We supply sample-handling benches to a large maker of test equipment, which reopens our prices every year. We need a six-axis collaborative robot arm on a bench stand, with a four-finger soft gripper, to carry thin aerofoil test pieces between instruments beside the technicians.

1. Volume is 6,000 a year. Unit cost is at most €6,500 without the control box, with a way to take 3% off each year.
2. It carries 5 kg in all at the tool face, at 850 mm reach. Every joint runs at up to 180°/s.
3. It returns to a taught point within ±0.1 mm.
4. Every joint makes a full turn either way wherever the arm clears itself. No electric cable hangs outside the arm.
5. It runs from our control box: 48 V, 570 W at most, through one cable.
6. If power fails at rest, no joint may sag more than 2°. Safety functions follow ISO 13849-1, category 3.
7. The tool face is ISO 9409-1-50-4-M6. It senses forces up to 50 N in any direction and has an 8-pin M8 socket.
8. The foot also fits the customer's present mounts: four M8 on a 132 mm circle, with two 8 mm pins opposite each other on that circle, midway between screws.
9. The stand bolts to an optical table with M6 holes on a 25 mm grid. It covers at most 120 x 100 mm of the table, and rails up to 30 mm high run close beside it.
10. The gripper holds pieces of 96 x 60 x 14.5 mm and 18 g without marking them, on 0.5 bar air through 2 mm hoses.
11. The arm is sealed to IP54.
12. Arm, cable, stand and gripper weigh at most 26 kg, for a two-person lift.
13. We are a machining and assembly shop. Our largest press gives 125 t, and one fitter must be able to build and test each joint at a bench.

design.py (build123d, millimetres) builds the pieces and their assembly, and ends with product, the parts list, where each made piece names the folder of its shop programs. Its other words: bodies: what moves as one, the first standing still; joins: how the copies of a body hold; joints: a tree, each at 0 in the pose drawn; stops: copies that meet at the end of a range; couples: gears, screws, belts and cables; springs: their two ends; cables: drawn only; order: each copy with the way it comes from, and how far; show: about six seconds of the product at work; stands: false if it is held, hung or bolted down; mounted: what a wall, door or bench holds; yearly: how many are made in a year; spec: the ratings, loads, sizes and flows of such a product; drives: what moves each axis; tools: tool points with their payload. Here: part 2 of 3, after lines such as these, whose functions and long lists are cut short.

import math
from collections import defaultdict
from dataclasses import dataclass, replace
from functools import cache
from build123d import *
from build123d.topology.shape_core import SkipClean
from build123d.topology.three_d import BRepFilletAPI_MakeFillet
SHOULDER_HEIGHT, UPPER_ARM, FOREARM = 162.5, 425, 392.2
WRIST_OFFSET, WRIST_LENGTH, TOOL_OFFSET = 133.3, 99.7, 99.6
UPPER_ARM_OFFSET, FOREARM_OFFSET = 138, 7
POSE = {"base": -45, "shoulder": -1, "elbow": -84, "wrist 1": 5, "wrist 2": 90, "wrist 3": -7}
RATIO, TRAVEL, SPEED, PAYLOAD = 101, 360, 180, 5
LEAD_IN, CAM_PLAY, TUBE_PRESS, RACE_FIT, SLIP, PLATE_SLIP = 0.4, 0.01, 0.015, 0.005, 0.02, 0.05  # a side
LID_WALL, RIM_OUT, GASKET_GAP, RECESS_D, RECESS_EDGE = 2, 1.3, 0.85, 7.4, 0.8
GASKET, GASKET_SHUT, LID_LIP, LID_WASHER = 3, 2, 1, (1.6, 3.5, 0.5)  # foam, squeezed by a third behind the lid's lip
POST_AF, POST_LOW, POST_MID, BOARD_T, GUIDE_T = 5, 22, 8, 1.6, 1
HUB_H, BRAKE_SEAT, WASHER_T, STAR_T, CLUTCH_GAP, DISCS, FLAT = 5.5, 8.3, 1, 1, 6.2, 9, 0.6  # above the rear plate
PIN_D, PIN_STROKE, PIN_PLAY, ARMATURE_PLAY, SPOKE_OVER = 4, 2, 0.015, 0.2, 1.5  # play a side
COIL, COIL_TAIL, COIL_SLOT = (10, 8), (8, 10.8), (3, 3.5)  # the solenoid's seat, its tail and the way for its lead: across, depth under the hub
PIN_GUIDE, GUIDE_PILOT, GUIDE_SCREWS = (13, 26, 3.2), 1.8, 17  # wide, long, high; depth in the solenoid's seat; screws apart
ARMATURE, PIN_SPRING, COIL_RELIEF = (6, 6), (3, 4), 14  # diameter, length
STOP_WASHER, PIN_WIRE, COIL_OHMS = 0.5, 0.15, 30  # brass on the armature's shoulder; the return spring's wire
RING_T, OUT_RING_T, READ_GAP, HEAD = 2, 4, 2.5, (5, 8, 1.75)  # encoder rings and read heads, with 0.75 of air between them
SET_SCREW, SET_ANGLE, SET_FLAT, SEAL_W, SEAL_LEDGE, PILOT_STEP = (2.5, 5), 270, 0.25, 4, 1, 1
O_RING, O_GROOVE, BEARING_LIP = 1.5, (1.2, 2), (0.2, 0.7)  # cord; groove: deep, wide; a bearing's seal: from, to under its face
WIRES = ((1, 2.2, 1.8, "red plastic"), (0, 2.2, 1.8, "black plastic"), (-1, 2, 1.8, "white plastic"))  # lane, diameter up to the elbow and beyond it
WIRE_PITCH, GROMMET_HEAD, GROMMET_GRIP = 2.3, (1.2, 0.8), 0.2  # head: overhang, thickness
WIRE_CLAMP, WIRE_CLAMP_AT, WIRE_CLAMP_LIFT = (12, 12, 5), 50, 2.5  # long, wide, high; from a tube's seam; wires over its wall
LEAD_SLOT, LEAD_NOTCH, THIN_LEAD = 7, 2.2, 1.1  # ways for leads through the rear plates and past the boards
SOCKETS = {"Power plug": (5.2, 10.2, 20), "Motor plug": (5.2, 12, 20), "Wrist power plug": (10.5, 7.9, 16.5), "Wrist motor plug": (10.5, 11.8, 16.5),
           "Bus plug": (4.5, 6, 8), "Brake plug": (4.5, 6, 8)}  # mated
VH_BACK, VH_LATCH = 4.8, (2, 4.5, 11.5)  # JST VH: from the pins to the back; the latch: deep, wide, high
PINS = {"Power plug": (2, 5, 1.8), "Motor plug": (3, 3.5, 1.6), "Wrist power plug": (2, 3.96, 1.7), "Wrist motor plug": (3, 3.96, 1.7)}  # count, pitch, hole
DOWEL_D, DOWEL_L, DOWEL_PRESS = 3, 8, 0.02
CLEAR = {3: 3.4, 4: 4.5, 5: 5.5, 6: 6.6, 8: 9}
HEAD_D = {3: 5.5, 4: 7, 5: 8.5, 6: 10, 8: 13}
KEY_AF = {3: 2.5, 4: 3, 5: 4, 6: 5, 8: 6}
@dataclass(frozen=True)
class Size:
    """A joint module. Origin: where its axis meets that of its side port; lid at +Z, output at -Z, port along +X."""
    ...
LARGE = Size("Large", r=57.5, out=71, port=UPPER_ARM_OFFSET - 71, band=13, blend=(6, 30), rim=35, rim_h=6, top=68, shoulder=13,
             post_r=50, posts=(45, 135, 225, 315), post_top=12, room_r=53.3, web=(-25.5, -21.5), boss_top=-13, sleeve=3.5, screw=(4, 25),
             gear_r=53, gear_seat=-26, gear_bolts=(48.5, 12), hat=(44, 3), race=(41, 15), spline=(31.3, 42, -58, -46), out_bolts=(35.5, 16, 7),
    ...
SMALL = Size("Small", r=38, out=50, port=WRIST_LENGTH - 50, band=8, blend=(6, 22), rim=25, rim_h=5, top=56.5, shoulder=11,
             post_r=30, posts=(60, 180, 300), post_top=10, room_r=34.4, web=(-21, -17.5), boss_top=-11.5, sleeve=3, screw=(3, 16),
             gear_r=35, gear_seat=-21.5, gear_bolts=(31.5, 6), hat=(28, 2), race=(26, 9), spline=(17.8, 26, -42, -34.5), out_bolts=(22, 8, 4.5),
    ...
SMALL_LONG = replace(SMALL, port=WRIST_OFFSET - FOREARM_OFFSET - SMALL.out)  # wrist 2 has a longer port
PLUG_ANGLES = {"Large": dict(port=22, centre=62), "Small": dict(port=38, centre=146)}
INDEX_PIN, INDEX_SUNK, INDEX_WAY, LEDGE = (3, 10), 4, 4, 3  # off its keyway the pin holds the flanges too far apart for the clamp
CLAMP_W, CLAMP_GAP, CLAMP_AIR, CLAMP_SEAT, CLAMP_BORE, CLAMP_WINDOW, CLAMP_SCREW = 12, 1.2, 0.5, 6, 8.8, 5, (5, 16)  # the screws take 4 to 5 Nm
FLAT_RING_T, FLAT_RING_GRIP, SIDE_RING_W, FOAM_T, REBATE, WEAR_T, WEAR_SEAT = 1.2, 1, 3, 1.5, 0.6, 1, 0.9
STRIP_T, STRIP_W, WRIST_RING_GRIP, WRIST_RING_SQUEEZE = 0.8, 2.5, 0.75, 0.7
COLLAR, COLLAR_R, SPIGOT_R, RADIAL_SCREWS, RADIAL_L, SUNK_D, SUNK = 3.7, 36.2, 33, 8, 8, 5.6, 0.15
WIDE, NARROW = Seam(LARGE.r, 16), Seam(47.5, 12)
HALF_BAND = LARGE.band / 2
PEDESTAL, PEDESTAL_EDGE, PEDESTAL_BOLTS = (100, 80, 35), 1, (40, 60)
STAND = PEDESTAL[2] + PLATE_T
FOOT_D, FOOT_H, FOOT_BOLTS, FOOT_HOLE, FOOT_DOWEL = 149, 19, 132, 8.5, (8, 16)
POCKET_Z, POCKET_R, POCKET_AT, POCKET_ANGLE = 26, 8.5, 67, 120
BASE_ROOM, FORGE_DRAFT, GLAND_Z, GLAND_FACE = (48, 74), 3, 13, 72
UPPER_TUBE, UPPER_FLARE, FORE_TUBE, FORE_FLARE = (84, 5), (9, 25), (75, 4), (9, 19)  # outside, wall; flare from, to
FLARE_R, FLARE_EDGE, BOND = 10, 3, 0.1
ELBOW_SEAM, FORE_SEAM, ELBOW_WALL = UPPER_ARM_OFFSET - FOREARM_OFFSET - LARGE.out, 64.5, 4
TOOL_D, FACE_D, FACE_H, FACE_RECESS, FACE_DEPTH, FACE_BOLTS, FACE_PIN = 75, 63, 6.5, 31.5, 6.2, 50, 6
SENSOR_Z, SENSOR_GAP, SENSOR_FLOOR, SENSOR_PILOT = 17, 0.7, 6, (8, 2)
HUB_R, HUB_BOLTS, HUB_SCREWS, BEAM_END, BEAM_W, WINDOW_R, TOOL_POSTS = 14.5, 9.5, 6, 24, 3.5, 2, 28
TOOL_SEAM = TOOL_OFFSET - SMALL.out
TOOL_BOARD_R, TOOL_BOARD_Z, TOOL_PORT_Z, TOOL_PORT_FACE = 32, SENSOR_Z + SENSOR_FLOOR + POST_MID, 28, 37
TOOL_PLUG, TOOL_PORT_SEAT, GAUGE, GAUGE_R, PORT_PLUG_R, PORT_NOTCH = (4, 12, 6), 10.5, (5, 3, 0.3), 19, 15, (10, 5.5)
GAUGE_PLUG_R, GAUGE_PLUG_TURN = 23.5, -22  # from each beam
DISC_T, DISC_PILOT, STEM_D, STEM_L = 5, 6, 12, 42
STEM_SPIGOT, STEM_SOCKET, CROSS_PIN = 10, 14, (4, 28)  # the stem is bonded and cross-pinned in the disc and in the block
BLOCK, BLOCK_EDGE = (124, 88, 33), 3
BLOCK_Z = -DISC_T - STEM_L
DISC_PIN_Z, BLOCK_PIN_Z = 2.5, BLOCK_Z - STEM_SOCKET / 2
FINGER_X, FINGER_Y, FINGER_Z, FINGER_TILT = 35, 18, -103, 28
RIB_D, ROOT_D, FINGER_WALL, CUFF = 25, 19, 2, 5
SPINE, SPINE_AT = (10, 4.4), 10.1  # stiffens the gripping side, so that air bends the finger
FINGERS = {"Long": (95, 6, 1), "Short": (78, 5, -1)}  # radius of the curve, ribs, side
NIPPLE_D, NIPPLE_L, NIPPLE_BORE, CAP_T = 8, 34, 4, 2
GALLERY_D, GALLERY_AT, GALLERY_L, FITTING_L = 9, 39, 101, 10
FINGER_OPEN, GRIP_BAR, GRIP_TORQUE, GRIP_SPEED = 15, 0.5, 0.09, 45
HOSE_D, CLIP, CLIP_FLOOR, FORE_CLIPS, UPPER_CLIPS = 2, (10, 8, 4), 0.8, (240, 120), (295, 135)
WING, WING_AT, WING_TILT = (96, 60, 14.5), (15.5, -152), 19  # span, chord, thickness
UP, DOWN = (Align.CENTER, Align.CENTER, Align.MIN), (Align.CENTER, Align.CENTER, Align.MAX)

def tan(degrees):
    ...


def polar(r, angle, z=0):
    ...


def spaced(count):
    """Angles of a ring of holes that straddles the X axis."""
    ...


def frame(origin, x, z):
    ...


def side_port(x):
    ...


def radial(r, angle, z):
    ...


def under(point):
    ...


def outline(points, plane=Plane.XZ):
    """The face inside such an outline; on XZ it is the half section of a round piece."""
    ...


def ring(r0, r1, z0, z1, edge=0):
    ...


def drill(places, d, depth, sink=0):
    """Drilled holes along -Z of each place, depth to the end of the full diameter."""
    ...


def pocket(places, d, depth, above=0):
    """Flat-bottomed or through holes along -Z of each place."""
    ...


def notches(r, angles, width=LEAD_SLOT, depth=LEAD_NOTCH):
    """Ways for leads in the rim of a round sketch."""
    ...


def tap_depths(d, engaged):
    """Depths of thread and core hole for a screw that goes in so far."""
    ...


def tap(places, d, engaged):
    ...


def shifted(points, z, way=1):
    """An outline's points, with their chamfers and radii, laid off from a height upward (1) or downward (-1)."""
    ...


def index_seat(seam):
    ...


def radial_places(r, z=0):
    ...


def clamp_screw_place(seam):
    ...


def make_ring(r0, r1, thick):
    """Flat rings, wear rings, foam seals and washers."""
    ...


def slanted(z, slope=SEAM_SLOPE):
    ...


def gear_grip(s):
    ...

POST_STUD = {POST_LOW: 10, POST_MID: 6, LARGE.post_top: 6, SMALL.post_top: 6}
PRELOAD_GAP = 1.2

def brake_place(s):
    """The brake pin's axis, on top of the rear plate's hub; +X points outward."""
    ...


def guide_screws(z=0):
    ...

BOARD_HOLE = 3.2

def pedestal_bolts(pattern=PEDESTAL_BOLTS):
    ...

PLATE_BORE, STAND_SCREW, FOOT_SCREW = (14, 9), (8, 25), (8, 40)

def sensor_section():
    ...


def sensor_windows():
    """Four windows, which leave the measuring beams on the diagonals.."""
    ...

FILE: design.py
@cache
def make_sensor_body():
    floor = SENSOR_Z + SENSOR_FLOOR
    with BuildPart() as part:
        revolve(outline(sensor_section()), Axis.Z)
        extrude(Pos(0, 0, SENSOR_Z) * sensor_windows(), SENSOR_FLOOR, mode=Mode.SUBTRACT)
        pocket([Pos(polar(HUB_BOLTS, a, floor)) for a in spaced(HUB_SCREWS)], CLEAR[4], SENSOR_FLOOR)
        pocket([Pos(polar(TOOL_POSTS, a, floor)) for a in spaced(4)], 3, SENSOR_FLOOR)
        pocket([Pos(x, 0, floor) for x in (-HUB_BOLTS, HUB_BOLTS)], DOWEL_D, SENSOR_FLOOR)
        pocket([radial(TOOL_PORT_FACE, 180, TOOL_PORT_Z)], TOOL_PORT_SEAT, 0, above=2)
        pocket([radial(TOOL_PORT_FACE, 180, TOOL_PORT_Z)], 8, 6)
        drill(radial_places(COLLAR_R, TOOL_SEAM), CLEAR[3], 5, sink=SUNK_D + 2 * SUNK)
    return part.part


def tool_flange_section():
    back, pilot, top = SENSOR_Z - SENSOR_GAP, SENSOR_PILOT[0] / 2 - SLIP, SENSOR_Z + SENSOR_PILOT[1]
    return [(FACE_RECESS / 2, 0, LEAD_IN), (FACE_D / 2, 0, 0.5), (FACE_D / 2, FACE_H), (TOOL_D / 2, FACE_H, 1), (TOOL_D / 2, back), (HUB_R + SENSOR_GAP, back), (HUB_R, SENSOR_Z),
            (pilot, SENSOR_Z), (pilot, top, LEAD_IN), (0, top), (0, FACE_DEPTH), (FACE_RECESS / 2, FACE_DEPTH)]


HUB_SCREW, FACE_SCREW, FACE_SINK = (4, 12), (6, 12), 7
SENSOR_SEAL = (TOOL_D / 2 - 4, TOOL_D / 2 - 0.5, 1)  # soft foam, which takes no load past the beams


@cache
def make_tool_flange():
    with BuildPart() as part:
        revolve(outline(tool_flange_section()), Axis.Z)
        tap([under(polar(FACE_BOLTS / 2, a)) for a in spaced(4)], FACE_SCREW[0], FACE_SCREW[1] - DISC_T)
        drill([under((-FACE_BOLTS / 2, 0, 0))], FACE_PIN, FACE_DEPTH)
        drill([under(polar(FACE_BOLTS / 2, a)) for a in (*spaced(4), 180)], FACE_PIN - 1, 2, sink=FACE_SINK)
        tap([Pos(polar(HUB_BOLTS, a, SENSOR_Z)) for a in spaced(HUB_SCREWS)], HUB_SCREW[0], HUB_SCREW[1] - SENSOR_FLOOR)
        drill([Pos(x, 0, SENSOR_Z) for x in (-HUB_BOLTS, HUB_BOLTS)], DOWEL_D - DOWEL_PRESS, DOWEL_L / 2 + 1)
    return part.part


def make_sensor_seal():
    return make_ring(*SENSOR_SEAL)


@cache
def make_tool_board():
    with BuildPart() as part:
        with BuildSketch():
            Circle(TOOL_BOARD_R)
            notches(TOOL_BOARD_R, [a + GAUGE_PLUG_TURN for a in spaced(4)], LEAD_SLOT / 2)
            notches(TOOL_BOARD_R, [180], *PORT_NOTCH)
            with PolarLocations(TOOL_POSTS, 4, 45):
                Circle(BOARD_HOLE / 2, mode=Mode.SUBTRACT)
        extrude(amount=BOARD_T)
    return part.part


# ================================================================ gripper
def cross_hole(r, z):
    """The mouth of a cross pin's hole."""
    return radial(r, 90, z)


def adapter_section():
    pilot, hole = FACE_RECESS / 2 - SLIP, STEM_SPIGOT / 2
    return [(hole, -DISC_T, 0.3), (FACE_D / 2, -DISC_T, 0.5), (FACE_D / 2, 0, 0.5), (pilot, 0), (pilot, DISC_PILOT, 0.5), (hole, DISC_PILOT)]


@cache
def make_gripper_adapter():
    with BuildPart() as part:
        revolve(outline(adapter_section()), Axis.Z)
        pocket([Pos(polar(FACE_BOLTS / 2, a)) for a in spaced(4)], CLEAR[6], DISC_T)
        pocket([Pos(-FACE_BOLTS / 2, 0, 0)], FACE_PIN, DISC_T)
        pocket([cross_hole(FACE_RECESS / 2, DISC_PIN_Z)], CROSS_PIN[0] - DOWEL_PRESS, FACE_RECESS)
    return part.part


def stem_section():
    r, low = STEM_SPIGOT / 2 - SLIP, BLOCK_Z - STEM_SOCKET
    return [(0, low), (STEM_D / 2, low, 0.5), (STEM_D / 2, -DISC_T), (r, -DISC_T), (r, DISC_PILOT, 0.5), (0, DISC_PILOT)]


@cache
def make_gripper_stem():
    with BuildPart() as part:
        revolve(outline(stem_section()), Axis.Z)
        pocket([cross_hole(STEM_D / 2, z) for z in (DISC_PIN_Z, BLOCK_PIN_Z)], CROSS_PIN[0] - DOWEL_PRESS, STEM_D)
    return part.part


def finger_place(x, side):
    """The finger's mouth, from the tool face; its nipple runs along +Z."""
    return Pos(x, side * FINGER_Y, FINGER_Z) * Rot(FINGER_TILT, 0, 0)


def gallery_place(side):
    """The mouth of the air gallery that feeds one pair of fingers."""
    return Pos((finger_place(0, side) * Pos(0, 0, GALLERY_AT)).position) * side_port(BLOCK[0] / 2)


@cache
def make_gripper_block():
    with BuildPart() as part:
        with BuildSketch(Plane.XY.offset(BLOCK_Z)):
            RectangleRounded(*BLOCK[:2], BLOCK_EDGE)
        extrude(amount=-BLOCK[2])
        chamfer(part.edges().group_by(Axis.Z)[0] + part.edges().group_by(Axis.Z)[-1], 1)
        pocket([Pos(0, 0, BLOCK_Z)], STEM_D + 2 * BOND, STEM_SOCKET)
        drill([cross_hole(BLOCK[1] / 2, BLOCK_PIN_Z)], CROSS_PIN[0] + 2 * BOND, (BLOCK[1] + CROSS_PIN[1]) / 2)
        for side in (-1, 1):
            drill([gallery_place(side)], GALLERY_D, GALLERY_L)
            mouths = [finger_place(x, side) * Rot(180, 0, 0) for x in (-FINGER_X, FINGER_X)]
            drill(mouths, NIPPLE_D + 2 * BOND, GALLERY_AT - 1)
    return part.part


def finger_curve(radius, along):
    """The place so far along the finger's curve, which begins under the cuff."""
    return Pos(0, -radius, -CUFF) * Rot(-math.degrees(along / radius), 0, 0) * Pos(0, radius, 0)


def finger_tip(kind):
    radius = FINGERS[kind][0]
    return finger_curve(radius, radius * math.radians(2 * FINGER_TILT)) * Pos(0, 0, -CUFF)


def bellows(kind, wall):
    radius, ribs, _ = FINGERS[kind]
    pitch, root, rib = radius * math.radians(2 * FINGER_TILT) / ribs, ROOT_D / 2 - wall, RIB_D / 2 - wall
    rows = [(Location(), root)]
    for k in range(ribs):
        for share, way, r in ((0.1, 1, root), (0.24, 1, rib), (0.76, -1, rib), (0.9, -1, root)):
            rows.append((finger_curve(radius, (k + share) * pitch + way * wall / 2), r))
    rows.append((finger_tip(kind), root))
    with BuildPart() as body:
        loft([place * Rot(0, 0, 45) * Face(Wire.make_circle(r)) for place, r in rows], ruled=True)
    return body.part


def finger_spine(kind):
    radius, _, side = FINGERS[kind]
    with BuildPart() as spine:
        with BuildSketch(Plane.XY.offset(-CUFF)), Locations((0, -side * SPINE_AT)):
            Ellipse(SPINE[0] / 2, SPINE[1] / 2)
        revolve(axis=Axis((0, -radius, -CUFF), (-1, 0, 0)), revolution_arc=2 * FINGER_TILT)
    return spine.part


@cache
def make_finger(kind):
    with BuildPart() as part:
        add(bellows(kind, 0))
        add(bellows(kind, FINGER_WALL), mode=Mode.SUBTRACT)
        with SkipClean():
            add(finger_spine(kind), clean=False)
    return part.part


def plug_outside():
    plug = ROOT_D / 2 - FINGER_WALL + 0.2
    return [(plug - 1.8, -CUFF), (plug - 0.1, -CUFF, 0.5), (plug, 0), (ROOT_D / 2, 0), (ROOT_D / 2, CAP_T)]


def nipple_section():
    inside = plug_outside()[0][0] - 0.1
    return [*plug_outside(), (NIPPLE_D / 2 + 0.3, CAP_T, -1), (NIPPLE_D / 2 - 0.05, NIPPLE_L, 0.4), (NIPPLE_BORE / 2, NIPPLE_L), (NIPPLE_BORE / 2 + 0.4, 0), (inside, 0)]


def tip_plug_section():
    return [*plug_outside(), (0, CAP_T), (0, 0), (plug_outside()[0][0] - 0.1, 0)]


@cache
def make_finger_nipple():
    with BuildPart() as part:
        revolve(outline(nipple_section()), Axis.Z)
    return part.part


@cache
def make_finger_tip():
    with BuildPart() as part:
        revolve(outline(tip_plug_section()), Axis.Z)
    return part.part


# ================================================================ bought parts
def key_socket(af, top, depth):
    extrude(outline([polar(af / math.sqrt(3), a)[:2] for a in spaced(6)], Plane.XY.offset(top)), depth, dir=(0, 0, -1), mode=Mode.SUBTRACT)


@cache
def make_cap_screw(d, length):
    with BuildPart() as part:
        revolve(outline([(0, -length), (d / 2, -length, 0.12 * d), (d / 2, 0), (HEAD_D[d] / 2, 0), (HEAD_D[d] / 2, d, 0.09 * d), (0, d)]), Axis.Z)
        key_socket(KEY_AF[d], d, 0.55 * d)
    return part.part


@cache
def make_button_screw(d, length):
    head, high, af = {3: (5.7, 1.65, 2), 6: (10.5, 3.3, 4)}[d]
    with BuildPart() as part:
        revolve(outline([(0, -length), (d / 2, -length, 0.1 * d), (d / 2, 0), (head / 2, 0), (head / 2, high, -0.85 * high), (0, high)]), Axis.Z)
        key_socket(af, high, 0.6 * high)
    return part.part


@cache
def make_sunk_screw():
    with BuildPart() as part:
        revolve(outline([(0, -RADIAL_L), (1.5, -RADIAL_L, 0.3), (1.5, 1.5 - SUNK_D / 2), (SUNK_D / 2, 0), (0, 0)]), Axis.Z)
        key_socket(2.2, 0, 1.1)
    return part.part


@cache
def make_dowel(d, length):
    with BuildPart() as part:
        Cylinder(d / 2, length, align=UP)
        chamfer(part.edges().filter_by(GeomType.CIRCLE), 0.1 * d)
    return part.part


def post_thread(length):
    return min(length - 2, 10)


@cache
def make_standoff(length):
    with BuildPart() as part:
        with BuildSketch():
            RegularPolygon(POST_AF / 2, 6, major_radius=False, rotation=30)
        extrude(amount=length)
        Cylinder(1.5, POST_STUD[length], align=DOWN)
        pocket([Pos(0, 0, length)], 3, post_thread(length))
    return part.part


@cache
def make_bearing_ring(bearing, outer, flange=None):
    """The motor shaft's bearings have two rubber seals, drawn with the outer ring, whose lips rub on the inner one."""
    _, bore, outside, width = bearing
    middle = (bore + 0.32 * (outside - bore)) / 2
    groove = [(middle + 0.05, width / 2 + 1), (middle + 1.05, width / 2), (middle + 0.05, width / 2 - 1)]
    foot = [(outside / 2 + flange[0], 0), (outside / 2 + flange[0], flange[1]), (outside / 2, flange[1])] if flange else [(outside / 2, 0, 0.3)]
    lip = [] if flange else [(middle + 0.25, BEARING_LIP[0]), *((middle, z) for z in BEARING_LIP), (middle + 0.25, BEARING_LIP[1])]
    with BuildPart() as part:
        if outer:
            revolve(outline([(middle + 0.25, 0), *foot, (outside / 2, width, 0.3), (middle + 0.25, width), *shifted(lip, width, -1), *groove, *lip[::-1]]), Axis.Z)
        else:
            revolve(outline([(bore / 2, 0, 0.3), (middle, 0), *((r - 0.05, z) for r, z in groove[::-1]), (middle, width), (bore / 2, width, 0.3)]), Axis.Z)
    return part.part


@cache
def make_o_ring(s):
    """Squeezed by a fifth, it shuts the sliding seat of the front bearing."""
    with BuildPart() as part:
        Torus((s.o_ring_bore + O_RING) / 2, O_RING / 2)
    return part.part


@cache
def make_bearing_spring(s):
    """A split wave washer of three waves, drawn 0.2 into the outer ring that it presses with 80 N (small joints: 60 N), against the O-ring's drag."""
    r, (wide, thick, _) = s.bearing[2] / 2 - 0.3, s.preload
    lift = lambda a: (PRELOAD_GAP + 0.2 - thick) * (1 - math.cos(math.radians(3 * a))) / 2
    with BuildPart() as part:
        loft([Rot(0, 0, a) * outline(ring(r - wide, r, lift(a), lift(a) + thick)) for a in range(0, 351, 10)], ruled=True)
    return part.part


def pack_height(s):
    """Of one pack of nested clutch springs, as fitted."""
    return (CLUTCH_GAP - s.clip[1] + 0.2) * s.discs[4] / DISCS


@cache
def make_clutch_spring(s):
    """Drawn pressed down from its free height, with the stack 0.2 into the circlip that it presses."""
    outside, bore, thick, _, nested = s.discs
    cone = pack_height(s) - nested * thick
    with BuildPart() as part:
        revolve(outline([(outside / 2, 0), (outside / 2, thick), (bore / 2, cone + thick), (bore / 2, cone)]), Axis.Z)
    return part.part


def disc_stack(s):
    """The packs face up and down in turn."""
    thick, nested, high = s.discs[2], s.discs[4], pack_height(s)
    return [under((0, 0, (pack + 1) * high - (nested - 1 - k) * thick)) if pack % 2 else Pos(0, 0, pack * high + k * thick)
            for pack in range(DISCS // nested) for k in range(nested)]


@cache
def make_circlip(s):
    groove, thick, width, lug = s.clip
    with BuildPart() as part:
        with BuildSketch():
            with Locations((-width / 4, 0)):
                Circle(groove / 2 + 0.75 * width)
            with Locations((groove / 2, 0)):
                RectangleRounded(2 * lug, 2 * lug + 1, 1)
                Rectangle(3 * lug, 1, mode=Mode.SUBTRACT)
            with Locations((groove / 2 + lug / 2, 0)), GridLocations(0, lug + 1, 1, 2):
                Circle(lug / 4, mode=Mode.SUBTRACT)
            Circle(groove / 2, mode=Mode.SUBTRACT)
        extrude(amount=thick)
    return part.part


@cache
def make_set_screw():
    d, length = SET_SCREW
    with BuildPart() as part:
        revolve(outline([(0, -length), (d / 2, -length, 0.12 * d), (d / 2, 0), (0, 0)]), Axis.Z)
        key_socket(d / 2, 0, 2)
    return part.part


@cache
def make_grommet(s):
    """It opens at its slit to go round the wires; the bore that it is pushed into closes it on them."""
    r, (long, hole), (over, thick) = s.tube[1] / 2, s.grommet, GROMMET_HEAD
    with BuildPart() as part:
        revolve(outline([(0, -thick), (r + over, -thick), (r + over, 0), (r + GROMMET_GRIP, 0), (r + GROMMET_GRIP, long, 0.5), (0, long)]), Axis.Z)
        with BuildSketch():
            with GridLocations(0, WIRE_PITCH, 1, len(WIRES)):
                Circle(hole / 2)
            with Locations((0, r - WIRE_PITCH)):
                Rectangle(0.1, 2 * r)
        extrude(amount=long, both=True, mode=Mode.SUBTRACT)
    return part.part


@cache
def make_wire_clamp(tube, s):
    """Its foot is bonded into a tube's bore, and its flap snaps shut on the wires."""
    (long, wide, high), bore = WIRE_CLAMP, tube[0] / 2 - tube[1]
    with BuildPart() as part:
        with BuildSketch(Plane.YZ):
            RectangleRounded(wide, 2 * high, 1)
            with Locations((0, bore)):
                Circle(bore, mode=Mode.INTERSECT)
            with Locations((0, WIRE_CLAMP_LIFT)):
                SlotCenterToCenter(2 * WIRE_PITCH + 0.5, s.grommet[1], mode=Mode.SUBTRACT)
        extrude(amount=long / 2, both=True)
    return part.part


def roller_row(s, play):
    z = s.race_z + s.race[1] / 2
    return [(s.race[0] + play, z - 2), (s.race[0] + play + 2, z), (s.race[0] + play, z + 2)]


def gear_holes(s):
    pocket([Pos(polar(s.gear_bolts[0], a, s.gear_seat)) for a in s.gear_angles], CLEAR[s.screw[0]], gear_grip(s))


@cache
def make_roller_outer(s):
    r, top = s.race[0] + 0.04, s.race_z + s.race[1]
    with BuildPart() as part:
        revolve(outline([(r, s.race_z), (s.gear_r - SLIP, s.race_z, LEAD_IN), (s.gear_r - SLIP, top), (r, top), *roller_row(s, 0.04)[::-1]]), Axis.Z)
        gear_holes(s)
        pocket([Pos(polar(s.gear_bolts[0], s.posts[1], s.gear_seat))], DOWEL_D + 0.05, DOWEL_L / 2 + 0.5)
    return part.part


def ring_thread(s):
    return tap_depths(s.screw[0], s.screw[1] - s.out_bolts[2] - s.spline[3] + s.spline[2])[1]


@cache
def make_roller_inner(s):
    bore, top = s.spline[0] + 0.7, s.race_z + s.race[1] - 0.5
    with BuildPart() as part:
        revolve(outline([(bore, s.spline[3]), (s.race[0], s.spline[3]), *roller_row(s, 0), (s.race[0], top), (bore, top)]), Axis.Z)
        pocket([under(polar(s.out_bolts[0], a, s.spline[3])) for a in spaced(s.out_bolts[1])], s.screw[0], ring_thread(s))
    return part.part


@cache
def make_flexspline(s):
    cup, low, top = s.spline[0] - 0.05, s.pilot_top + 0.5, s.gear_seat
    with BuildPart() as part:
        revolve(outline([(cup - 0.7, low), (cup, low), (cup, top - 1, -0.6), (s.hat[0], top - 1), (s.hat[0], top - s.hat[1]), (s.gear_r - SLIP, top - s.hat[1]),
                         (s.gear_r - SLIP, top, LEAD_IN), (s.hat[0], top), (s.hat[0], top - 0.4), (cup - 0.7, top - 0.4, -1.2)]), Axis.Z)
        gear_holes(s)
        pocket([Pos(polar(s.gear_bolts[0], s.posts[1], top))], DOWEL_D + 0.05, DOWEL_L)
    return part.part


@cache
def make_circular_spline(s):
    """A ground recess, clear of the teeth's roots, takes the output flange's pilot."""
    (pitch, r, z0, z1), mesh = s.spline, s.pilot_top + 0.3
    with BuildPart() as part:
        revolve(outline([(s.pilot_r, z0, LEAD_IN), (r, z0, LEAD_IN), (r, z1, LEAD_IN), (pitch, z1, LEAD_IN), (pitch, mesh), (s.pilot_r, mesh)]), Axis.Z)
        pocket([Pos(polar(s.out_bolts[0], a, s.spline[3])) for a in spaced(s.out_bolts[1])], CLEAR[s.screw[0]], s.spline[3] - s.spline[2])
        pocket([under((s.out_bolts[0], 0, s.spline[2]))], DOWEL_D + 0.05, DOWEL_L / 2 + 0.5)
    return part.part


@cache
def make_wave_generator(s):
    """It slips onto the shaft's flats, so that nothing swells its thin bearing, and is bonded between the shoulder and the front bearing."""
    bore, r, z0, z1 = s.shaft[1] / 2, s.spline[0] - 0.8, s.pilot_top + 0.5, s.spline[3]
    balls, foot = [(r * 0.78, 0), (r * 0.78, 1), (r * 0.95, 1), (r * 0.95, 0)], s.pilot_top + PLATE_SLIP
    hub = [(bore, foot), (bore + 0.9, foot), (bore + 0.9, z0)]
    with BuildPart() as part:
        revolve(outline([*hub, *shifted(balls, z0), (r, z0), (r, z1), *shifted(balls, z1, -1)[::-1], (bore, z1, 0.3)]), Axis.Z)
        with BuildSketch(Plane.XY.offset(foot)):
            Circle(bore)
            Rectangle(2 * r, 2 * (s.cam_flat + PLATE_SLIP), mode=Mode.SUBTRACT)
        extrude(amount=z1 - foot - LEAD_IN)
    return part.part


@cache
def make_stator(s):
    """One coil on each tooth; the narrow slots keep the end turns low."""
    outside, bore, z0, z1, turns = s.stator
    coils, inner, outer = 24 if s.clamped else 12, bore / 2 + 1, outside / 2 - 2.5
    with BuildPart() as part:
        revolve(outline(ring(bore / 2, outside / 2 - SLIP, z0, z1, 0.2)), Axis.Z)
        wedge = [(x, way * (x * tan(180 / coils) - 0.5), -1.5) for x, way in ((inner, -1), (outer, -1), (outer, 1), (inner, 1))]
        coil = Solid.extrude(outline(wedge, Plane.XY.offset(z0 - turns)), (0, 0, z1 - z0 + 2 * turns))
        add([Rot(0, 0, s.lead_at[2] + k * 360 / coils) * coil for k in range(coils)])
    return part.part


@cache
def make_rotor(s):
    with BuildPart() as part:
        revolve(outline(ring(s.shaft[3] / 2, s.stator[1] / 2 - 0.5, s.stator[2], s.stator[3] + 1, 0.6)), Axis.Z)
    return part.part


@cache
def make_shaft_seal(s):
    z0, z1, lip, r = s.seal_z, s.seal_z + SEAL_W, s.seal[0] / 2 - 0.25, s.seal[1] / 2 + 0.1
    with BuildPart() as part:
        revolve(outline([(lip, z0 + 0.5), (lip + 0.9, z0 + 0.5), (lip + 1.2, z1 - 1), (r - 1, z1 - 1), (r - 1, z0), (r, z0, 0.3), (r, z1), (lip + 0.4, z1), (lip, z0 + 1.5)]), Axis.Z)
    return part.part


@cache
def make_motor_ring(s):
    with BuildPart() as part:
        revolve(outline(ring(s.shaft[4] / 2, s.ring_r, 0, RING_T, 0.25)), Axis.Z)
    return part.part


@cache
def make_output_ring(s):
    """It slides onto the tube's ground seat with 0.01 of play; the shoulder there sets the reading gap."""
    with BuildPart() as part:
        revolve(outline(ring(s.steady[1] / 2 + 2 * RACE_FIT, s.ring_r, 0, OUT_RING_T, 0.1)), Axis.Z)
        pocket([radial(s.ring_r, 0, OUT_RING_T / 2)], SET_SCREW[0], s.ring_r)
    return part.part


@cache
def make_block(size):
    with BuildPart() as part:
        Box(*size, align=UP)
    return part.part


@cache
def make_plug(size):
    """A board socket with its keyed plug in it."""
    with BuildPart() as part:
        Box(*size, align=UP)
        chamfer(part.edges().filter_by(Axis.Z).group_by(Axis.Y)[-1], 1.2)
    return part.part


@cache
def make_latched_plug(size):
    """A JST VH header with its plug in it; the pins stand at the origin, and the latch looks to +X, away from the joint's axis."""
    deep, wide, high = size
    with BuildPart() as part:
        with Locations((-VH_BACK, 0, 0)):
            Box(deep - VH_LATCH[0], wide, high, align=(Align.MIN, Align.CENTER, Align.MIN))
        with Locations((deep - VH_BACK, 0, high)):
            Box(*VH_LATCH, align=(Align.MAX, Align.CENTER, Align.MAX))
    return part.part


COIL_TOP, ARMATURE_TOP = -GUIDE_PILOT - BOND, -GUIDE_PILOT - PIN_STROKE
COIL_FLOOR = ARMATURE_TOP - ARMATURE[1]


@cache
def make_solenoid():
    """It only pulls: the armature has more play in it than the pin can take up in its guide."""
    (d, seat), (tail, end), room = COIL, COIL_TAIL, ARMATURE[0] / 2 + ARMATURE_PLAY
    with BuildPart() as part:
        revolve(outline([(0, -end), (tail / 2, -end, LEAD_IN), (tail / 2, -seat), (d / 2 - SLIP, -seat, 0.3), (d / 2 - SLIP, COIL_TOP),
                         (room, COIL_TOP), (room, COIL_FLOOR), (0, COIL_FLOOR)]), Axis.Z)
    return part.part


@cache
def make_brake_pin():
    r, armature, shoulder, tip = PIN_D / 2, ARMATURE[0] / 2, ARMATURE_TOP - STOP_WASHER, BRAKE_SEAT + WASHER_T - HUB_H - 0.5
    with BuildPart() as part:
        revolve(outline([(0, COIL_FLOOR), (armature, COIL_FLOOR), (armature, shoulder), (r, shoulder), (r, tip, 0.3), (0, tip)]), Axis.Z)
        pocket([under((0, 0, COIL_FLOOR))], PIN_SPRING[0] + 0.3, PIN_SPRING[1])
    return part.part


@cache
def make_gland():
    with BuildPart() as part:
        revolve(outline([(4, -8), (8, -8), (8, 0), (7.6, 0), (7.6, 5.5), (10.6, 5.5), (10.6, 19.5), (7.6, 25), (4, 25)]), Axis.Z)
        with BuildSketch():
            RegularPolygon(9.5, 6, major_radius=False)
            Circle(4, mode=Mode.SUBTRACT)
        extrude(amount=3.5)
    return part.part


@cache
def make_tool_port():
    with BuildPart() as part:
        revolve(outline([(0, -5), (4, -5), (4, 0), (5, 0), (5, 1.5), (4, 1.5), (4, 6, 0.4), (3, 6), (3, 2), (0, 2)]), Axis.Z)
        with Locations((0, 0, 2), *(polar(1.9, a, 2) for a in spaced(7))):
            Cylinder(0.3, 3, align=UP)
    return part.part

@cache
def make_hose_fitting():
    bore, r = HOSE_D / 2, (GALLERY_D - BOND) / 2
    with BuildPart() as part:
        revolve(outline([(bore, -FITTING_L), (r, -FITTING_L, 0.5), (r, 0), (6, 0), (6, 1.5), (3, 1.5), (3, 2.5), (bore, 2.5)]), Axis.Z)
    return part.part


@cache
def make_hose_clip(tube):
    long, wide, high = CLIP
    with BuildPart() as part:
        with BuildSketch(Plane.YZ):
            Rectangle(wide, 2 * high)
            with Locations((0, -tube[0] / 2)):
                Circle(tube[0] / 2, mode=Mode.SUBTRACT)
            with Locations((0, CLIP_FLOOR + HOSE_D / 2)):
                SlotCenterToCenter(HOSE_D, HOSE_D + 0.6, mode=Mode.SUBTRACT)
        extrude(amount=long / 2, both=True)
    return part.part


@cache
def make_wing():
    """The aerofoil sample that the fingers hold, nose at the origin."""
    span, chord, thick = WING
    with BuildPart() as part:
        with BuildSketch(Plane.YZ):
            with BuildLine():
                EllipticalCenterArc((0, -0.3 * chord), thick / 2, 0.3 * chord, start_angle=0, arc_size=180)
                for side in (-1, 1):
                    TangentArc((side * thick / 2, -0.3 * chord), (side * 0.5, -chord), tangent=(0, -1))
                Line((-0.5, -chord), (0.5, -chord))
            make_face()
        extrude(amount=span / 2, both=True)
    return part.part


# ================================================================ the chain of frames
def turned(name):
    return Rot(0, 0, POSE[name])


FLIP = Rot(180, 0, 0)
FOOT = Pos(0, 0, STAND)
OUT_1 = FOOT * Pos(0, 0, SHOULDER_HEIGHT)
CASE_1 = OUT_1 * turned("base")
OUT_2 = CASE_1 * side_port(UPPER_ARM_OFFSET)
CASE_2 = OUT_2 * turned("shoulder")
CASE_3 = CASE_2 * Pos(UPPER_ARM, 0, 0) * Rot(0, 0, 180)
OUT_3 = CASE_3 * turned("elbow")
ELBOW = OUT_3 * Pos(0, 0, FOREARM_OFFSET - UPPER_ARM_OFFSET)
CASE_4 = ELBOW * frame((FOREARM, 0, 0), (-1, 0, 0), (0, 0, -1))
OUT_4 = CASE_4 * turned("wrist 1")
CASE_5 = OUT_4 * Pos(0, 0, -SMALL.out) * side_port(SMALL_LONG.port).inverse()
OUT_5 = CASE_5 * turned("wrist 2")
CASE_6 = OUT_5 * Pos(0, 0, -SMALL.out) * side_port(SMALL.port).inverse()
OUT_6 = CASE_6 * turned("wrist 3")
TOOL = OUT_6 * Pos(0, 0, -TOOL_OFFSET)


@dataclass(frozen=True)
class Module:
    name: str
    size: Size
    case: Location
    out: Location
    case_body: str
    out_body: str
    sense: int  # 1: the output swings; -1: the housing swings on its output


MODULES = [Module("base", LARGE, CASE_1, OUT_1, "turret", "frame", -1), Module("shoulder", LARGE, CASE_2, OUT_2, "upper arm", "turret", -1),
           Module("elbow", LARGE, CASE_3, OUT_3, "upper arm", "forearm", 1), Module("wrist 1", SMALL, CASE_4, OUT_4, "forearm", "wrist link 1", 1),
           Module("wrist 2", SMALL_LONG, CASE_5, OUT_5, "wrist link 1", "wrist link 2", 1), Module("wrist 3", SMALL, CASE_6, OUT_6, "wrist link 2", "tool", 1)]

PLACES, BODIES = defaultdict(list), defaultdict(list)
JOINS, JOINTS, ROTORS, COUPLES, DRIVES, STOPS, SPRINGS, CABLES, FLOWS, ORDER, CLOSING = ([] for _ in range(11))


def at(place, x=0, y=0, z=0):
    return [round(v, 4) for v in (place * Pos(x, y, z)).position]


def way(place, x=0, y=0, z=1):
    return [round(v, 7) for v in (place * Pos(x, y, z)).position - place.position]


def fit(piece, place, body):
    """Places one more copy of a piece on a body, and names it."""
    PLACES[piece].append(place)
    BODIES[body].append(f"{piece}-{len(PLACES[piece])}")
    return BODIES[body][-1]


def put(copies, place, travel=150, z=1):
    """A step of assembly along the Z axis of a place."""
    return {"put": [copies] if isinstance(copies, str) else copies, "from": way(place, z=z), "travel": travel}


def screw_in(piece, places, body, travel=70):
    return put([fit(piece, p, body) for p in places], places[0], travel)


def join(a, b, how):
    JOINS.append([a, b, how])


def index_pin(seam, place, toothed, body):
    """Presses the pin into a toothed piece, and gives that step."""
    seat = place * index_seat(seam)
    pin = fit("Index pin", seat * Pos(0, 0, -INDEX_SUNK), body)
    join(pin, toothed, "press")
    return put(pin, seat, 15)


def plug_place(s, kind, side):
    """Power plugs stand on the +Y half of the board and bus plugs on the -Y half."""
    angle = PLUG_ANGLES[s.name][side] * (-1 if kind == "Bus plug" else 1)
    return Rot(0, 0, angle) * Pos(s.plug_r, 0, s.board_z + BOARD_T)


def lay(points, d, finish):
    """A lead through (body, point) corners, each rounded as widely as its legs allow."""
    spots = [Vector(*p) for _, p in points]
    legs = [b - a for a, b in zip(spots, spots[1:])]
    need = [0, *(tan(a.get_angle(b) / 2) + 0.02 for a, b in zip(legs, legs[1:])), 0]
    room = [leg.length / (need[k] + need[k + 1]) for k, leg in enumerate(legs)]
    through = [(points[0][0], spots[0], legs[0])]
    for k in range(1, len(spots) - 1):
        reach = min(room[k - 1], room[k], 4 * d + 2) * need[k]
        for sign, leg in ((-1, legs[k - 1]), (1, legs[k])):
            spot = spots[k] + leg.normalized() * sign * reach
            if (spot - through[-1][1]).length > 1.5 and (spot - spots[-1]).length > 1.5:
                through.append((points[k][0], spot, leg))
    through.append((points[-1][0], spots[-1], legs[-1]))
    CABLES.append({"d": d, "finish": finish, "through": [[body, [round(v, 3) for v in p], [round(v, 4) for v in leg.normalized()]] for body, p, leg in through]})


def over_and_in(plug, high, d, out, lane=0, pin=0):
    """Corners of a lead that rises past a board's rim, so far out from its plug, and loops down into it."""
    top = high + 3.2 * d
    return [at(plug, out, lane, top), at(plug, 0, pin, top), at(plug, 0, pin, high)]


def build_module(m):
    """Places all that belongs to one joint, and gives the steps that build it on the bench."""
    s, case, out, fixed, moving = m.size, m.case, m.out, m.case_body, m.out_body
    n, rotor_body, pin_body, star_body = s.name, f"{m.name} rotor", f"{m.name} brake pin", f"{m.name} brake star"
    high = lambda z: case * Pos(0, 0, z)
    posts = lambda z: [case * Rot(0, 0, a) * Pos(s.post_r, 0, z) for a in s.posts]
    housing = fit("Wrist 2 housing" if s is SMALL_LONG else f"{n} housing", case, fixed)
    seal, stator, plate, flexspline, outer = (fit(f"{n} {p}", case, fixed) for p in ("shaft seal", "stator", "rear plate", "flexspline", "roller bearing outer ring"))
    flange, spline, inner = (fit(f"{n} {p}", out, moving) for p in ("output flange", "circular spline", "roller bearing inner ring"))
    shaft, rotor, cam = (fit(f"{n} {p}", case, rotor_body) for p in ("motor shaft", "rotor", "wave generator"))
    tube = fit(f"{n} cable tube", high(s.tube_z[0]) * Rot(0, 0, SET_ANGLE), moving)
    steady = [fit(f"{n} steady bearing {part} ring", high(s.steady_z), body) for part, body in (("inner", moving), ("outer", fixed))]
    front, rear = ([fit(f"{n} ball bearing inner ring", high(z), rotor_body), fit(f"{n} ball bearing outer ring", high(z), body)] for z, body in ((s.front_z, moving), (s.plate[0], fixed)))
    preload = fit(f"{n} bearing spring", high(s.front_z - PRELOAD_GAP), moving)
    o_ring = fit(f"{n} bearing O-ring", high(s.o_ring_z), moving)
    holder = fit(f"{n} grommet holder", high(s.guide_z + GUIDE_T), fixed)
    low_grommet, top_grommet = fit(f"{n} grommet", out * Pos(0, 0, s.face), moving), fit(f"{n} grommet", high(s.holder_top) * FLIP, fixed)
    gear_dowel = fit("Dowel 3", case * Pos(polar(s.gear_bolts[0], s.posts[1], s.gear_seat - DOWEL_L / 2)), fixed)
    flange_dowel = fit("Dowel 3", out * Pos(s.out_bolts[0], 0, s.spline[2] - DOWEL_L / 2), moving)

    # At full speed the large star brings 0.07 J to the pin: a blow of 600 to 850 N, with 1000 MPa at most in strip that yields at 1300 (small star: 400 N, 800 MPa).
    # It lands 1.1 above the pin's guide, whose bore bears 40 MPa on average.
    brake = case * brake_place(s)
    pin_guide = fit("Brake pin guide", brake, fixed)
    solenoid, pin, pin_spring = fit("Brake solenoid", brake, fixed), fit("Brake pin", brake, pin_body), fit("Brake pin spring", brake * Pos(0, 0, COIL_FLOOR), fixed)
    # The brass washer keeps the armature from clinging to the steel guide. The spring sets the pin with 0.08 to 0.12 N, and the coil pulls with 0.2 N or more.
    stop_washer = fit("Brake pin washer", brake * Pos(0, 0, ARMATURE_TOP - STOP_WASHER), pin_body)
    # Large clutch: three packs of three, 6.6 free and 5.0 fitted, press with 355 N. Small: nine in series, 8.1 free and 5.2 fitted, 77 N.
    # Both work on the flat of their curve: 0.5 of tolerance or wear changes the force by a tenth at most.
    spacer, star = fit(f"{n} bearing spacer", case, rotor_body), fit(f"{n} brake star", high(s.star_z) * Rot(0, 0, s.pin_at[1]), star_body)
    washers = [fit(f"{n} clutch washer", high(z), rotor_body) for z in (s.star_z - WASHER_T, s.star_z + STAR_T)]
    discs = [fit(f"{n} clutch spring", high(s.ring_z - CLUTCH_GAP) * p, rotor_body) for p in disc_stack(s)]
    circlip, motor_ring = fit(f"{n} circlip", high(s.ring_z - s.clip[1]), rotor_body), fit(f"{n} motor encoder ring", high(s.ring_z), rotor_body)

    board_top, head_r = s.board_z + BOARD_T, s.ring_r - HEAD[0] / 2
    board = fit(f"{n} drive board", high(s.board_z), fixed)
    motor_plug, brake_plug = (case * Rot(0, 0, a) * Pos(s.lead_at[1], 0, board_top) for a in (s.lead_at[2], s.pin_at[1]))
    above = [fit("Encoder read head", case * Pos(head_r, 0, board_top), fixed), fit(s.motor_plug, motor_plug, fixed), fit("Brake plug", brake_plug, fixed),
             *(fit(kind, case * plug_place(s, kind, side), fixed) for kind in (s.power_plug, "Bus plug") for side in ("centre", "port"))]
    below = [fit("Encoder read head", case * Pos(-head_r, 0, s.board_z) * FLIP, fixed)]
    on_flat = high(s.out_ring_z) * Rot(0, 0, SET_ANGLE)
    out_ring, guide = fit(f"{n} output encoder ring", on_flat, moving), fit(f"{n} wire guide", high(s.guide_z), fixed)
    set_screw = on_flat * radial(s.steady[1] / 2 - SET_FLAT + SET_SCREW[1], 0, OUT_RING_T / 2)

    # Bonded with retaining compound; screws and standoffs get threadlocker, and the reducer's two flanges a liquid gasket.
    # The wire guide centres itself on the tube by the steady bearing before the top standoffs clamp it.
    for a, b in ((stator, housing), (rotor, shaft), (cam, shaft), (rear[1], plate), (solenoid, plate), (steady[1], guide), (holder, guide), (motor_ring, shaft)):
        join(a, b, "glue")
    for a, b in ((seal, housing), (front[0], shaft), (rear[0], shaft), (tube, flange), (steady[0], tube), (gear_dowel, housing), (flange_dowel, flange),
                 (low_grommet, tube), (top_grommet, holder), (stop_washer, pin)):
        join(a, b, "press")
    for part in above + below:
        join(part, board, "solder")

    axis = dict(at=at(case), axis=way(case))
    parent, child = (fixed, moving)[::m.sense]
    # Every joint can turn 360 each way; where the arm would meet itself or the table, the controller stops it sooner
    JOINTS.append({"name": m.name, "type": "hinge", "on": parent, "moves": child, **axis, "range": [-TRAVEL - POSE[m.name], TRAVEL - POSE[m.name]]})
    ROTORS.append({"name": rotor_body, "type": "hinge", "on": fixed, "moves": rotor_body, **axis})
    ROTORS.append({"name": star_body, "type": "hinge", "on": rotor_body, "moves": star_body, **axis, "holds_by": [washers[1], star]})
    ROTORS.append({"name": pin_body, "type": "slide", "on": fixed, "moves": pin_body, "at": at(brake), "axis": way(case), "range": [0, PIN_STROKE], "holds_by": [solenoid, pin]})
    STOPS.extend({"joint": pin_body, "at": end, "between": pair} for end, pair in ((0, [pin, solenoid]), (PIN_STROKE, [stop_washer, pin_guide])))
    SPRINGS.append({"copy": pin_spring, "from": [fixed, at(brake, z=COIL_FLOOR)], "to": [pin_body, at(brake, z=COIL_FLOOR + PIN_SPRING[1])]})
    COUPLES.append({"follows": rotor_body, "drive": m.name, "ratio": m.sense * RATIO, "between": [cam, spline if m.sense > 0 else flexspline], "unit": True})
    DRIVES.append({"joint": m.name, "by": [stator, rotor], "rated": s.torque[0], "peak": s.torque[1], "speed": SPEED, "brake": True})

    # Motor and brake leads rise along the wall, clear of the star, through notches in the board, and are plugged in from above.
    lead, coil_top, rise = case * Rot(0, 0, s.lead_at[2]), s.stator[3] + s.stator[4], s.board_r - LEAD_NOTCH / 2 + 0.1
    for k, colour in zip((-1, 0, 1), ("blue", "green", "yellow")):
        lane = k * (s.lead_d + 0.1)
        start = [at(lead, r, lane, z) for r, z in ((s.lead_at[0], coil_top), (s.lead_at[0], s.plate[1] - 1), (rise, s.star_z))]
        lay([(fixed, p) for p in start + over_and_in(motor_plug, SOCKETS[s.motor_plug][2], s.lead_d, rise - s.lead_at[1], lane, k * PINS[s.motor_plug][1])],
            s.lead_d, f"{colour} plastic")
    start = [at(brake, x, 0, (COIL_TOP - COIL_SLOT[1]) / 2) for x in (COIL[0] / 2, rise - s.pin_at[0])]
    lay([(fixed, p) for p in start + over_and_in(brake_plug, SOCKETS["Brake plug"][2], THIN_LEAD, rise - s.lead_at[1])], THIN_LEAD, "grey plastic")

    # The self-adhesive gasket is stuck into the lid, behind its lip.
    gasket, lid = fit(f"{n} lid gasket", case * Location(slanted(s.rim)), fixed), fit(f"{n} lid", case, fixed)
    join(gasket, lid, "glue")
    seam_parts = [index_pin(WIDE, out * Pos(0, 0, -s.out), flange, moving),
                  put(fit("Wear ring", high(s.mouth + WEAR_SEAT - WEAR_T), fixed), case, 20, -1)] if s.clamped else []
    CLOSING.extend([{"group": f"{m.name} lid", "steps": [{"put": [lid]}, put(gasket, case, 50, -1)]}, put(f"@{m.name} lid", case, 70),
                    screw_in("Lid washer", posts(s.lid_z + LID_WALL), fixed, 30),
                    screw_in("Screw M3x12" if s.clamped else "Screw M3x6", posts(s.lid_z + LID_WALL + LID_WASHER[2]), fixed, 30)])
    ORDER.extend([
        {"group": f"{m.name} shaft", "steps": [{"put": [shaft]}, put(rotor, case), put(rear, case)]},
        {"group": f"{m.name} output", "steps": [{"put": [flange]}, put(tube, case), put(preload, case), {"put": [o_ring], "in_place": "opened"}, put(flange_dowel, case)]},
        {"group": f"{m.name} board", "steps": [{"put": [board]}, put(above, case, 20), put(below, case, 20, -1)]},
        {"group": f"{m.name} guide", "steps": [{"put": [guide]}, put(steady, case, 10, -1)]},
        {"group": f"{m.name} joint", "steps": [
            # A mandrel through the hollow shaft guides the rotor into the stator until the rear plate is on.
            {"put": [housing]}, put(gear_dowel, case, z=-1), put(seal, case), put(stator, case), put(f"@{m.name} shaft", case), put(plate, case),
            screw_in(f"Standoff {POST_LOW}", posts(s.plate[1]), fixed),
            put([flexspline, outer, inner, spline, cam], case, z=-1),
            screw_in(f"{n} gear screw", [case * under(polar(s.gear_bolts[0], a, s.race_z)) for a in s.gear_angles], fixed),
            put(front, case, z=-1), put(f"@{m.name} output", case, z=-1),
            screw_in(f"{n} gear screw", [out * under(polar(s.out_bolts[0], a, s.spline[2] - s.out_bolts[2])) for a in spaced(s.out_bolts[1])], moving),
            put([solenoid, pin, stop_washer, pin_spring], case), put(pin_guide, case), screw_in("Pin guide screw", [brake * p for p in guide_screws(PIN_GUIDE[2] - SUNK)], fixed),
            *(put(part, case) for part in (spacer, washers[0], star, washers[1], *discs)),
            {"put": [circlip], "in_place": "opened"}, put(motor_ring, case), put(f"@{m.name} board", case),
            screw_in(f"Standoff {POST_MID}", posts(board_top), fixed), put(out_ring, case), screw_in("Set screw", [set_screw], moving, 20), put(f"@{m.name} guide", case),
            screw_in(f"Standoff {s.post_top}", posts(s.guide_z + GUIDE_T), fixed),
            put(holder, case, 20), put(low_grommet, case, 10, -1), put(top_grommet, case, 10), *seam_parts]}])
    return housing, flange


def clamp_seam(seam, place, body, hollowed, toothed, arriving, z=1):
    """Closes a toothed seam; +Z of the place points into the toothed piece."""
    n = "Wide" if seam is WIDE else "Narrow"
    ORDER.append(put(arriving, place, 40, z))
    sides = [place * Rot(0, 0, a) for a in (0, 180)]
    for side in sides:
        half = fit(f"{n} clamp half", side, body)
        steps = [{"put": [half]}]
        for rebate in (side * Rot(0, a, 0) * Pos(0, 0, CLAMP_W / 2 - REBATE) for a in (0, 180)):
            seal = fit(f"{n} clamp seal", rebate, body)
            join(seal, half, "glue")
            steps.append(put(seal, rebate, 10))
        ORDER.extend([{"group": f"sealed {half}", "steps": steps}, {"put": [f"@sealed {half}"], "from": way(side, 0, 1, 0), "travel": 80}])
        join(half, hollowed, "clamp")
        join(half, toothed, "clamp")
    ORDER.extend(screw_in("Clamp screw", [side * clamp_screw_place(seam)], body) for side in sides)
    ORDER.append({"put": [fit(f"{n} flat ring", place * Pos(0, 0, 0.1 - HALF_BAND), body)], "in_place": "opened"})


def screw_seam(place, body, arriving):
    """Pushes a collar onto its spigot from -Z of the place, screws it and covers the screws."""
    ORDER.append(put(arriving, place, 40, -1))
    ORDER.extend(screw_in("Wrist screw", [place * p], body, 15) for p in radial_places(COLLAR_R - SUNK))
    for piece, z, how in (("Wear strip", SMALL.band / 2 - STRIP_W, "wound"), ("Wrist flat ring", 0, "opened")):
        ORDER.append({"put": [fit(piece, place * Pos(0, 0, z), body)], "in_place": how})


def build_stand():
    pedestal, plate, base = fit("Pedestal", Location(), "frame"), fit("Stand plate", Pos(0, 0, PEDESTAL[2]), "frame"), fit("Base", FOOT, "frame")
    dowels = [fit("Dowel 8", FOOT * Pos(polar(FOOT_BOLTS / 2, a, -FOOT_DOWEL[1] / 2)), "frame") for a in (0, 180)]
    for dowel in dowels:
        join(dowel, plate, "press")
    ORDER.extend([{"put": [pedestal]}, put(plate, FOOT, 30), screw_in("Stand screw", [FOOT * Pos(x, y, -PLATE_BORE[1]) for x, y in pedestal_bolts()], "frame"),
                  put(dowels, FOOT, 30), put(base, FOOT, 30), screw_in("Foot screw", [FOOT * Pos(polar(FOOT_BOLTS / 2, a, POCKET_Z)) for a in spaced(4)], "frame", 110),
                  screw_in("Cable gland", [GLAND], "frame")])
    return base


def build_tube(name, body, size, seams, toothed):
    """A tube with its index pins, and a wire clamp behind each mouth; +Z of both seams points into the tube."""
    tube = fit(f"{name} tube", seams[0], body)
    steps = [{"put": [tube]}, *(index_pin(kind, seam, tube, body) for kind, seam in zip(toothed, seams))]
    for seam in seams:
        place = seam * frame((size[0] / 2 - size[1], 0, WIRE_CLAMP_AT), (0, 0, 1), (-1, 0, 0))
        clamp = fit(f"{name} wire clamp", place, body)
        join(clamp, tube, "glue")
        steps.append({"put": [clamp], "path": [way(place, z=15), way(place, -2 * WIRE_CLAMP_AT, 0, 0)]})
    ORDER.append({"group": f"{name.lower()} tube", "steps": steps})
    return tube


def build_tool_end():
    floor = SENSOR_Z + SENSOR_FLOOR
    around = lambda r, z, count=4: [TOOL * Rot(0, 0, a) * Pos(r, 0, z) for a in spaced(count)]
    flange, body, board = fit("Tool flange", TOOL, "tool"), fit("Sensor body", TOOL, "tool"), fit("Tool board", TOOL * Pos(0, 0, TOOL_BOARD_Z), "tool")
    dowels = [fit("Dowel 3", TOOL * Pos(x, 0, SENSOR_Z - DOWEL_L / 2), "tool") for x in (-HUB_BOLTS, HUB_BOLTS)]
    top = TOOL_BOARD_Z + BOARD_T
    port, port_plug = TOOL * radial(TOOL_PORT_FACE, 180, TOOL_PORT_Z), TOOL * Rot(0, 0, 180) * Pos(PORT_PLUG_R, 0, top)
    gauges, sockets = [], []
    # Each beam has two full bridges of 45 degree grids at mid-span, where its shear is free of bending. Those on the flanks read the axial force and both
    # tilting moments (16 microstrain for 50 N), those on top both side forces and the torque: eight signals for six components.
    for beam in around(0, 0):
        sockets.append(beam * Rot(0, 0, GAUGE_PLUG_TURN) * Pos(GAUGE_PLUG_R, 0, top))
        on_top, on_flank = beam * Pos(GAUGE_R, 0, floor), beam * Pos(GAUGE_R, -BEAM_W / 2, floor - SENSOR_FLOOR / 2) * Rot(90, 0, 0)
        for face, y, z, side in ((on_top, 0, floor + GAUGE[2], 1), (on_flank, -BEAM_W / 2 - THIN_LEAD / 2, floor - (SENSOR_FLOOR - GAUGE[1]) / 2, -1)):
            gauges.append(fit("Strain gauge", face, "tool"))
            join(gauges[-1], body, "glue")
            level, out, lane = floor + POST_MID / 2, TOOL_BOARD_R - LEAD_NOTCH / 2 - GAUGE_PLUG_R, side * 0.6
            start = [at(beam, GAUGE_R, y, z), at(beam, GAUGE_R, y, level), at(sockets[-1], out, lane, level - top)]
            lay([("tool", p) for p in start + over_and_in(sockets[-1], TOOL_PLUG[2], THIN_LEAD, out, lane, side * 2.5)], THIN_LEAD, "orange plastic")
    # The port's plug passes the tapped hole end first. All nine leads stand in their notches as the board goes in, and are plugged in from above.
    out = TOOL_BOARD_R - PORT_NOTCH[1] + THIN_LEAD - PORT_PLUG_R
    lay([("tool", p) for p in (at(port, z=-5), at(port_plug, out, 0, TOOL_PORT_Z - top), *over_and_in(port_plug, TOOL_PLUG[2], THIN_LEAD, out))], THIN_LEAD, "grey plastic")
    plugs = [fit("Tool supply plug", TOOL * Pos(0, 0, top), "tool"), fit("Tool port plug", port_plug, "tool"), *(fit("Tool plug", socket, "tool") for socket in sockets)]
    for dowel in dowels:
        join(dowel, flange, "press")
    for plug in plugs:
        join(plug, board, "solder")
    ORDER.extend([{"group": "tool board", "steps": [{"put": [board]}, put(plugs, TOOL, 10)]},
                  {"group": "tool end", "steps": [
                      {"put": [flange]}, put([*dowels, fit("Sensor seal", TOOL * Pos(0, 0, SENSOR_Z - SENSOR_GAP), "tool")], TOOL, 20), put(body, TOOL, 20), put(gauges, TOOL, 50),
                      screw_in("Hub screw", around(HUB_BOLTS, floor, HUB_SCREWS), "tool"), screw_in("Tool port", [port], "tool", 15),
                      screw_in(f"Standoff {POST_MID}", around(TOOL_POSTS, floor), "tool"), put("@tool board", TOOL, 40),
                      screw_in("Screw M3x6", around(TOOL_POSTS, TOOL_BOARD_Z + BOARD_T), "tool")]}])


def build_gripper():
    adapter, stem, block = (fit(f"Gripper {piece}", TOOL, "tool") for piece in ("adapter", "stem", "block"))
    fittings = [fit("Hose fitting", TOOL * gallery_place(side), "tool") for side in (-1, 1)]
    dowel = fit("Dowel 6", TOOL * Pos(-FACE_BOLTS / 2, 0, -DISC_T), "tool")
    across = [TOOL * cross_hole(-CROSS_PIN[1] / 2, z) for z in (DISC_PIN_Z, BLOCK_PIN_Z)]
    disc_pin, block_pin = (fit("Dowel 4", place, "tool") for place in across)
    for a, b in ((dowel, adapter), (disc_pin, adapter), (disc_pin, stem), (block_pin, stem)):
        join(a, b, "press")
    join(stem, adapter, "glue")
    for part in (stem, block_pin, *fittings):
        join(part, block, "glue")
    ORDER.extend([{"group": "adapter", "steps": [{"put": [adapter]}, put(dowel, TOOL, 20), put(stem, TOOL, 30, -1), put(disc_pin, across[0], 50)]}, put("@adapter", TOOL, 20, -1),
                  screw_in("Face screw", [TOOL * under(polar(FACE_BOLTS / 2, a, -DISC_T)) for a in spaced(4)], "tool"),
                  put(block, TOOL, 30, -1), put(block_pin, across[1], 70), put(fittings, TOOL * gallery_place(1), 20)])
    for kind, (_, _, side) in FINGERS.items():
        for k, x in enumerate((-FINGER_X, FINGER_X), 1):
            mouth, body = TOOL * finger_place(x, side), f"{kind.lower()} finger {k}"
            end = mouth * finger_tip(kind) * FLIP
            nipple, finger, tip = fit("Finger nipple", mouth, "tool"), fit(f"{kind} finger", mouth, body), fit("Finger tip", end, body)
            for a, b in ((nipple, block), (finger, nipple), (tip, finger)):
                join(a, b, "glue")
            ORDER.extend([put(nipple, mouth, 20, -1), put(finger, mouth, 8, -1), put(tip, end, 8)])
            # Air bends the whole bellows: 0.5 bar grips
            FLOWS.append({"of": "air", "bar": GRIP_BAR, "in": at(TOOL * gallery_place(side), z=-FITTING_L - 2), "out": at(end, z=-2 * CUFF), "bore": NIPPLE_BORE / 2})
            DRIVES.append({"joint": body, "by": [nipple, finger], "rated": GRIP_TORQUE, "peak": GRIP_TORQUE, "speed": GRIP_SPEED})
            ROTORS.append({"name": body, "type": "hinge", "on": "tool", "moves": body, "at": at(mouth, z=-CUFF / 2), "axis": way(TOOL, side, 0, 0),
                           "range": [0, FINGER_OPEN], "flexes": finger, "holds_by": "load"})
    wing = TOOL * Pos(0, *WING_AT) * Rot(-WING_TILT, 0, 0)
    ORDER.append({"put": [fit("Wing sample", wing, "workpiece")], "from": way(TOOL, -1, 0, 0), "travel": 120})
    ROTORS.append({"name": "workpiece", "type": "slide", "on": "tool", "moves": "workpiece", "at": at(wing), "axis": way(TOOL, -1, 0, 0), "range": [0, 120],
                   "loose": True, "holds_by": [finger, "Wing sample-1"]})
    for piece, tube, body, place in HOSE_CLIPS:
        clip = fit(piece, place, body)
        join(clip, tube, "glue")
        ORDER.append(put(clip, place, 10))


GLAND = FOOT * radial(GLAND_FACE, 90, GLAND_Z)
HOSE_CLIPS = [*(("Forearm hose clip", "Forearm tube-1", "forearm", ELBOW * frame((x, FORE_TUBE[0] / 2, 0), (-1, 0, 0), (0, 1, 0))) for x in FORE_CLIPS),
              *(("Upper hose clip", "Upper tube-1", "upper arm", CASE_2 * frame((x, -UPPER_TUBE[0] / 2, 0), (-1, 0, 0), (0, -1, 0))) for x in UPPER_CLIPS)]

BASE = build_stand()
HOUSINGS, FLANGES = zip(*(build_module(m) for m in MODULES))
UPPER_SEAMS = [case * side_port(LARGE.port) for case in (CASE_2, CASE_3)]
FORE_SEAMS = [ELBOW * side_port(FORE_SEAM), CASE_4 * side_port(SMALL.port)]
UPPER_LINK = build_tube("Upper", "upper arm", UPPER_TUBE, UPPER_SEAMS, [WIDE, WIDE])
FORE_LINK = build_tube("Forearm", "forearm", FORE_TUBE, FORE_SEAMS, [NARROW])
ELBOW_PIECE = fit("Elbow piece", ELBOW, "forearm")
build_tool_end()
clamp_seam(WIDE, OUT_1 * Pos(0, 0, -LARGE.out), "frame", BASE, FLANGES[0], "@base joint")
clamp_seam(WIDE, OUT_2 * Pos(0, 0, -LARGE.out), "turret", HOUSINGS[0], FLANGES[1], "@shoulder joint")
clamp_seam(WIDE, UPPER_SEAMS[0], "upper arm", HOUSINGS[1], UPPER_LINK, "@upper tube")
clamp_seam(WIDE, UPPER_SEAMS[1], "upper arm", HOUSINGS[2], UPPER_LINK, "@elbow joint", z=-1)
clamp_seam(WIDE, OUT_3 * Pos(0, 0, -LARGE.out), "forearm", ELBOW_PIECE, FLANGES[2], ELBOW_PIECE, z=-1)
clamp_seam(NARROW, FORE_SEAMS[0], "forearm", ELBOW_PIECE, FORE_LINK, "@forearm tube")
screw_seam(FORE_SEAMS[1], "forearm", "@wrist 1 joint")
for module, arriving in zip(MODULES[3:], ("@wrist 2 joint", "@wrist 3 joint", "@tool end")):
    screw_seam(module.out * Pos(0, 0, -SMALL.out), module.out_body, arriving)
ORDER.extend(CLOSING)
build_gripper()

# ================================================================ wiring
# Leads are threaded through each joint on the bench and plugged in before the lids go on; the order leaves that out
# The plugs pass the large joints' tubes whole. In the wrists the crimped contacts pass one by one and then click into their keyed housings.
# A grommet grips the wires on each side of every hollow shaft, with 3 of slack between the two (a whole turn takes up 1.2), and a clamp at each end of both tubes.
# Between the grommets they lie untwisted in the middle of the joint's travel; where their row must turn over, it does so in a stretch that stands still.


def bend_room(s):
    return 3.3 * WIRES[0][1 if s.clamped else 2]


def from_plug(m, side, lane):
    """The wire's end in its plug, and the corner above it."""
    s = m.size
    kind = "Bus plug" if lane < 0 else s.power_plug
    plug, top = m.case * plug_place(s, kind, side), SOCKETS[s.power_plug][2] + bend_room(s)
    pole = 0 if lane < 0 else PINS[kind][1] * (lane - 0.5) * (1 if s.clamped else -1)
    return [(m.case_body, at(plug, 0, pole, z)) for z in (SOCKETS[kind][2], top)], s.board_z + BOARD_T + top


def centre_run(m, lane):
    """From the board through the fixed grommet, and down the hollow output, where the wire twists, to the turning one."""
    s, (points, top) = m.size, from_plug(m, "centre", lane)
    upper, lower, head, twist = s.holder_top - s.grommet[0], s.face + s.grommet[0], GROMMET_HEAD[1], m.sense * POSE[m.name]
    stations = [(0, top), (0, s.holder_top + head), *((k / 5, upper + (lower - upper) * k / 5) for k in range(6)), (1, s.face - head)]
    return points + [(m.out_body if share > 0.5 else m.case_body, at(m.case * Rot(0, 0, share * twist), 0, lane * WIRE_PITCH, z)) for share, z in stations]
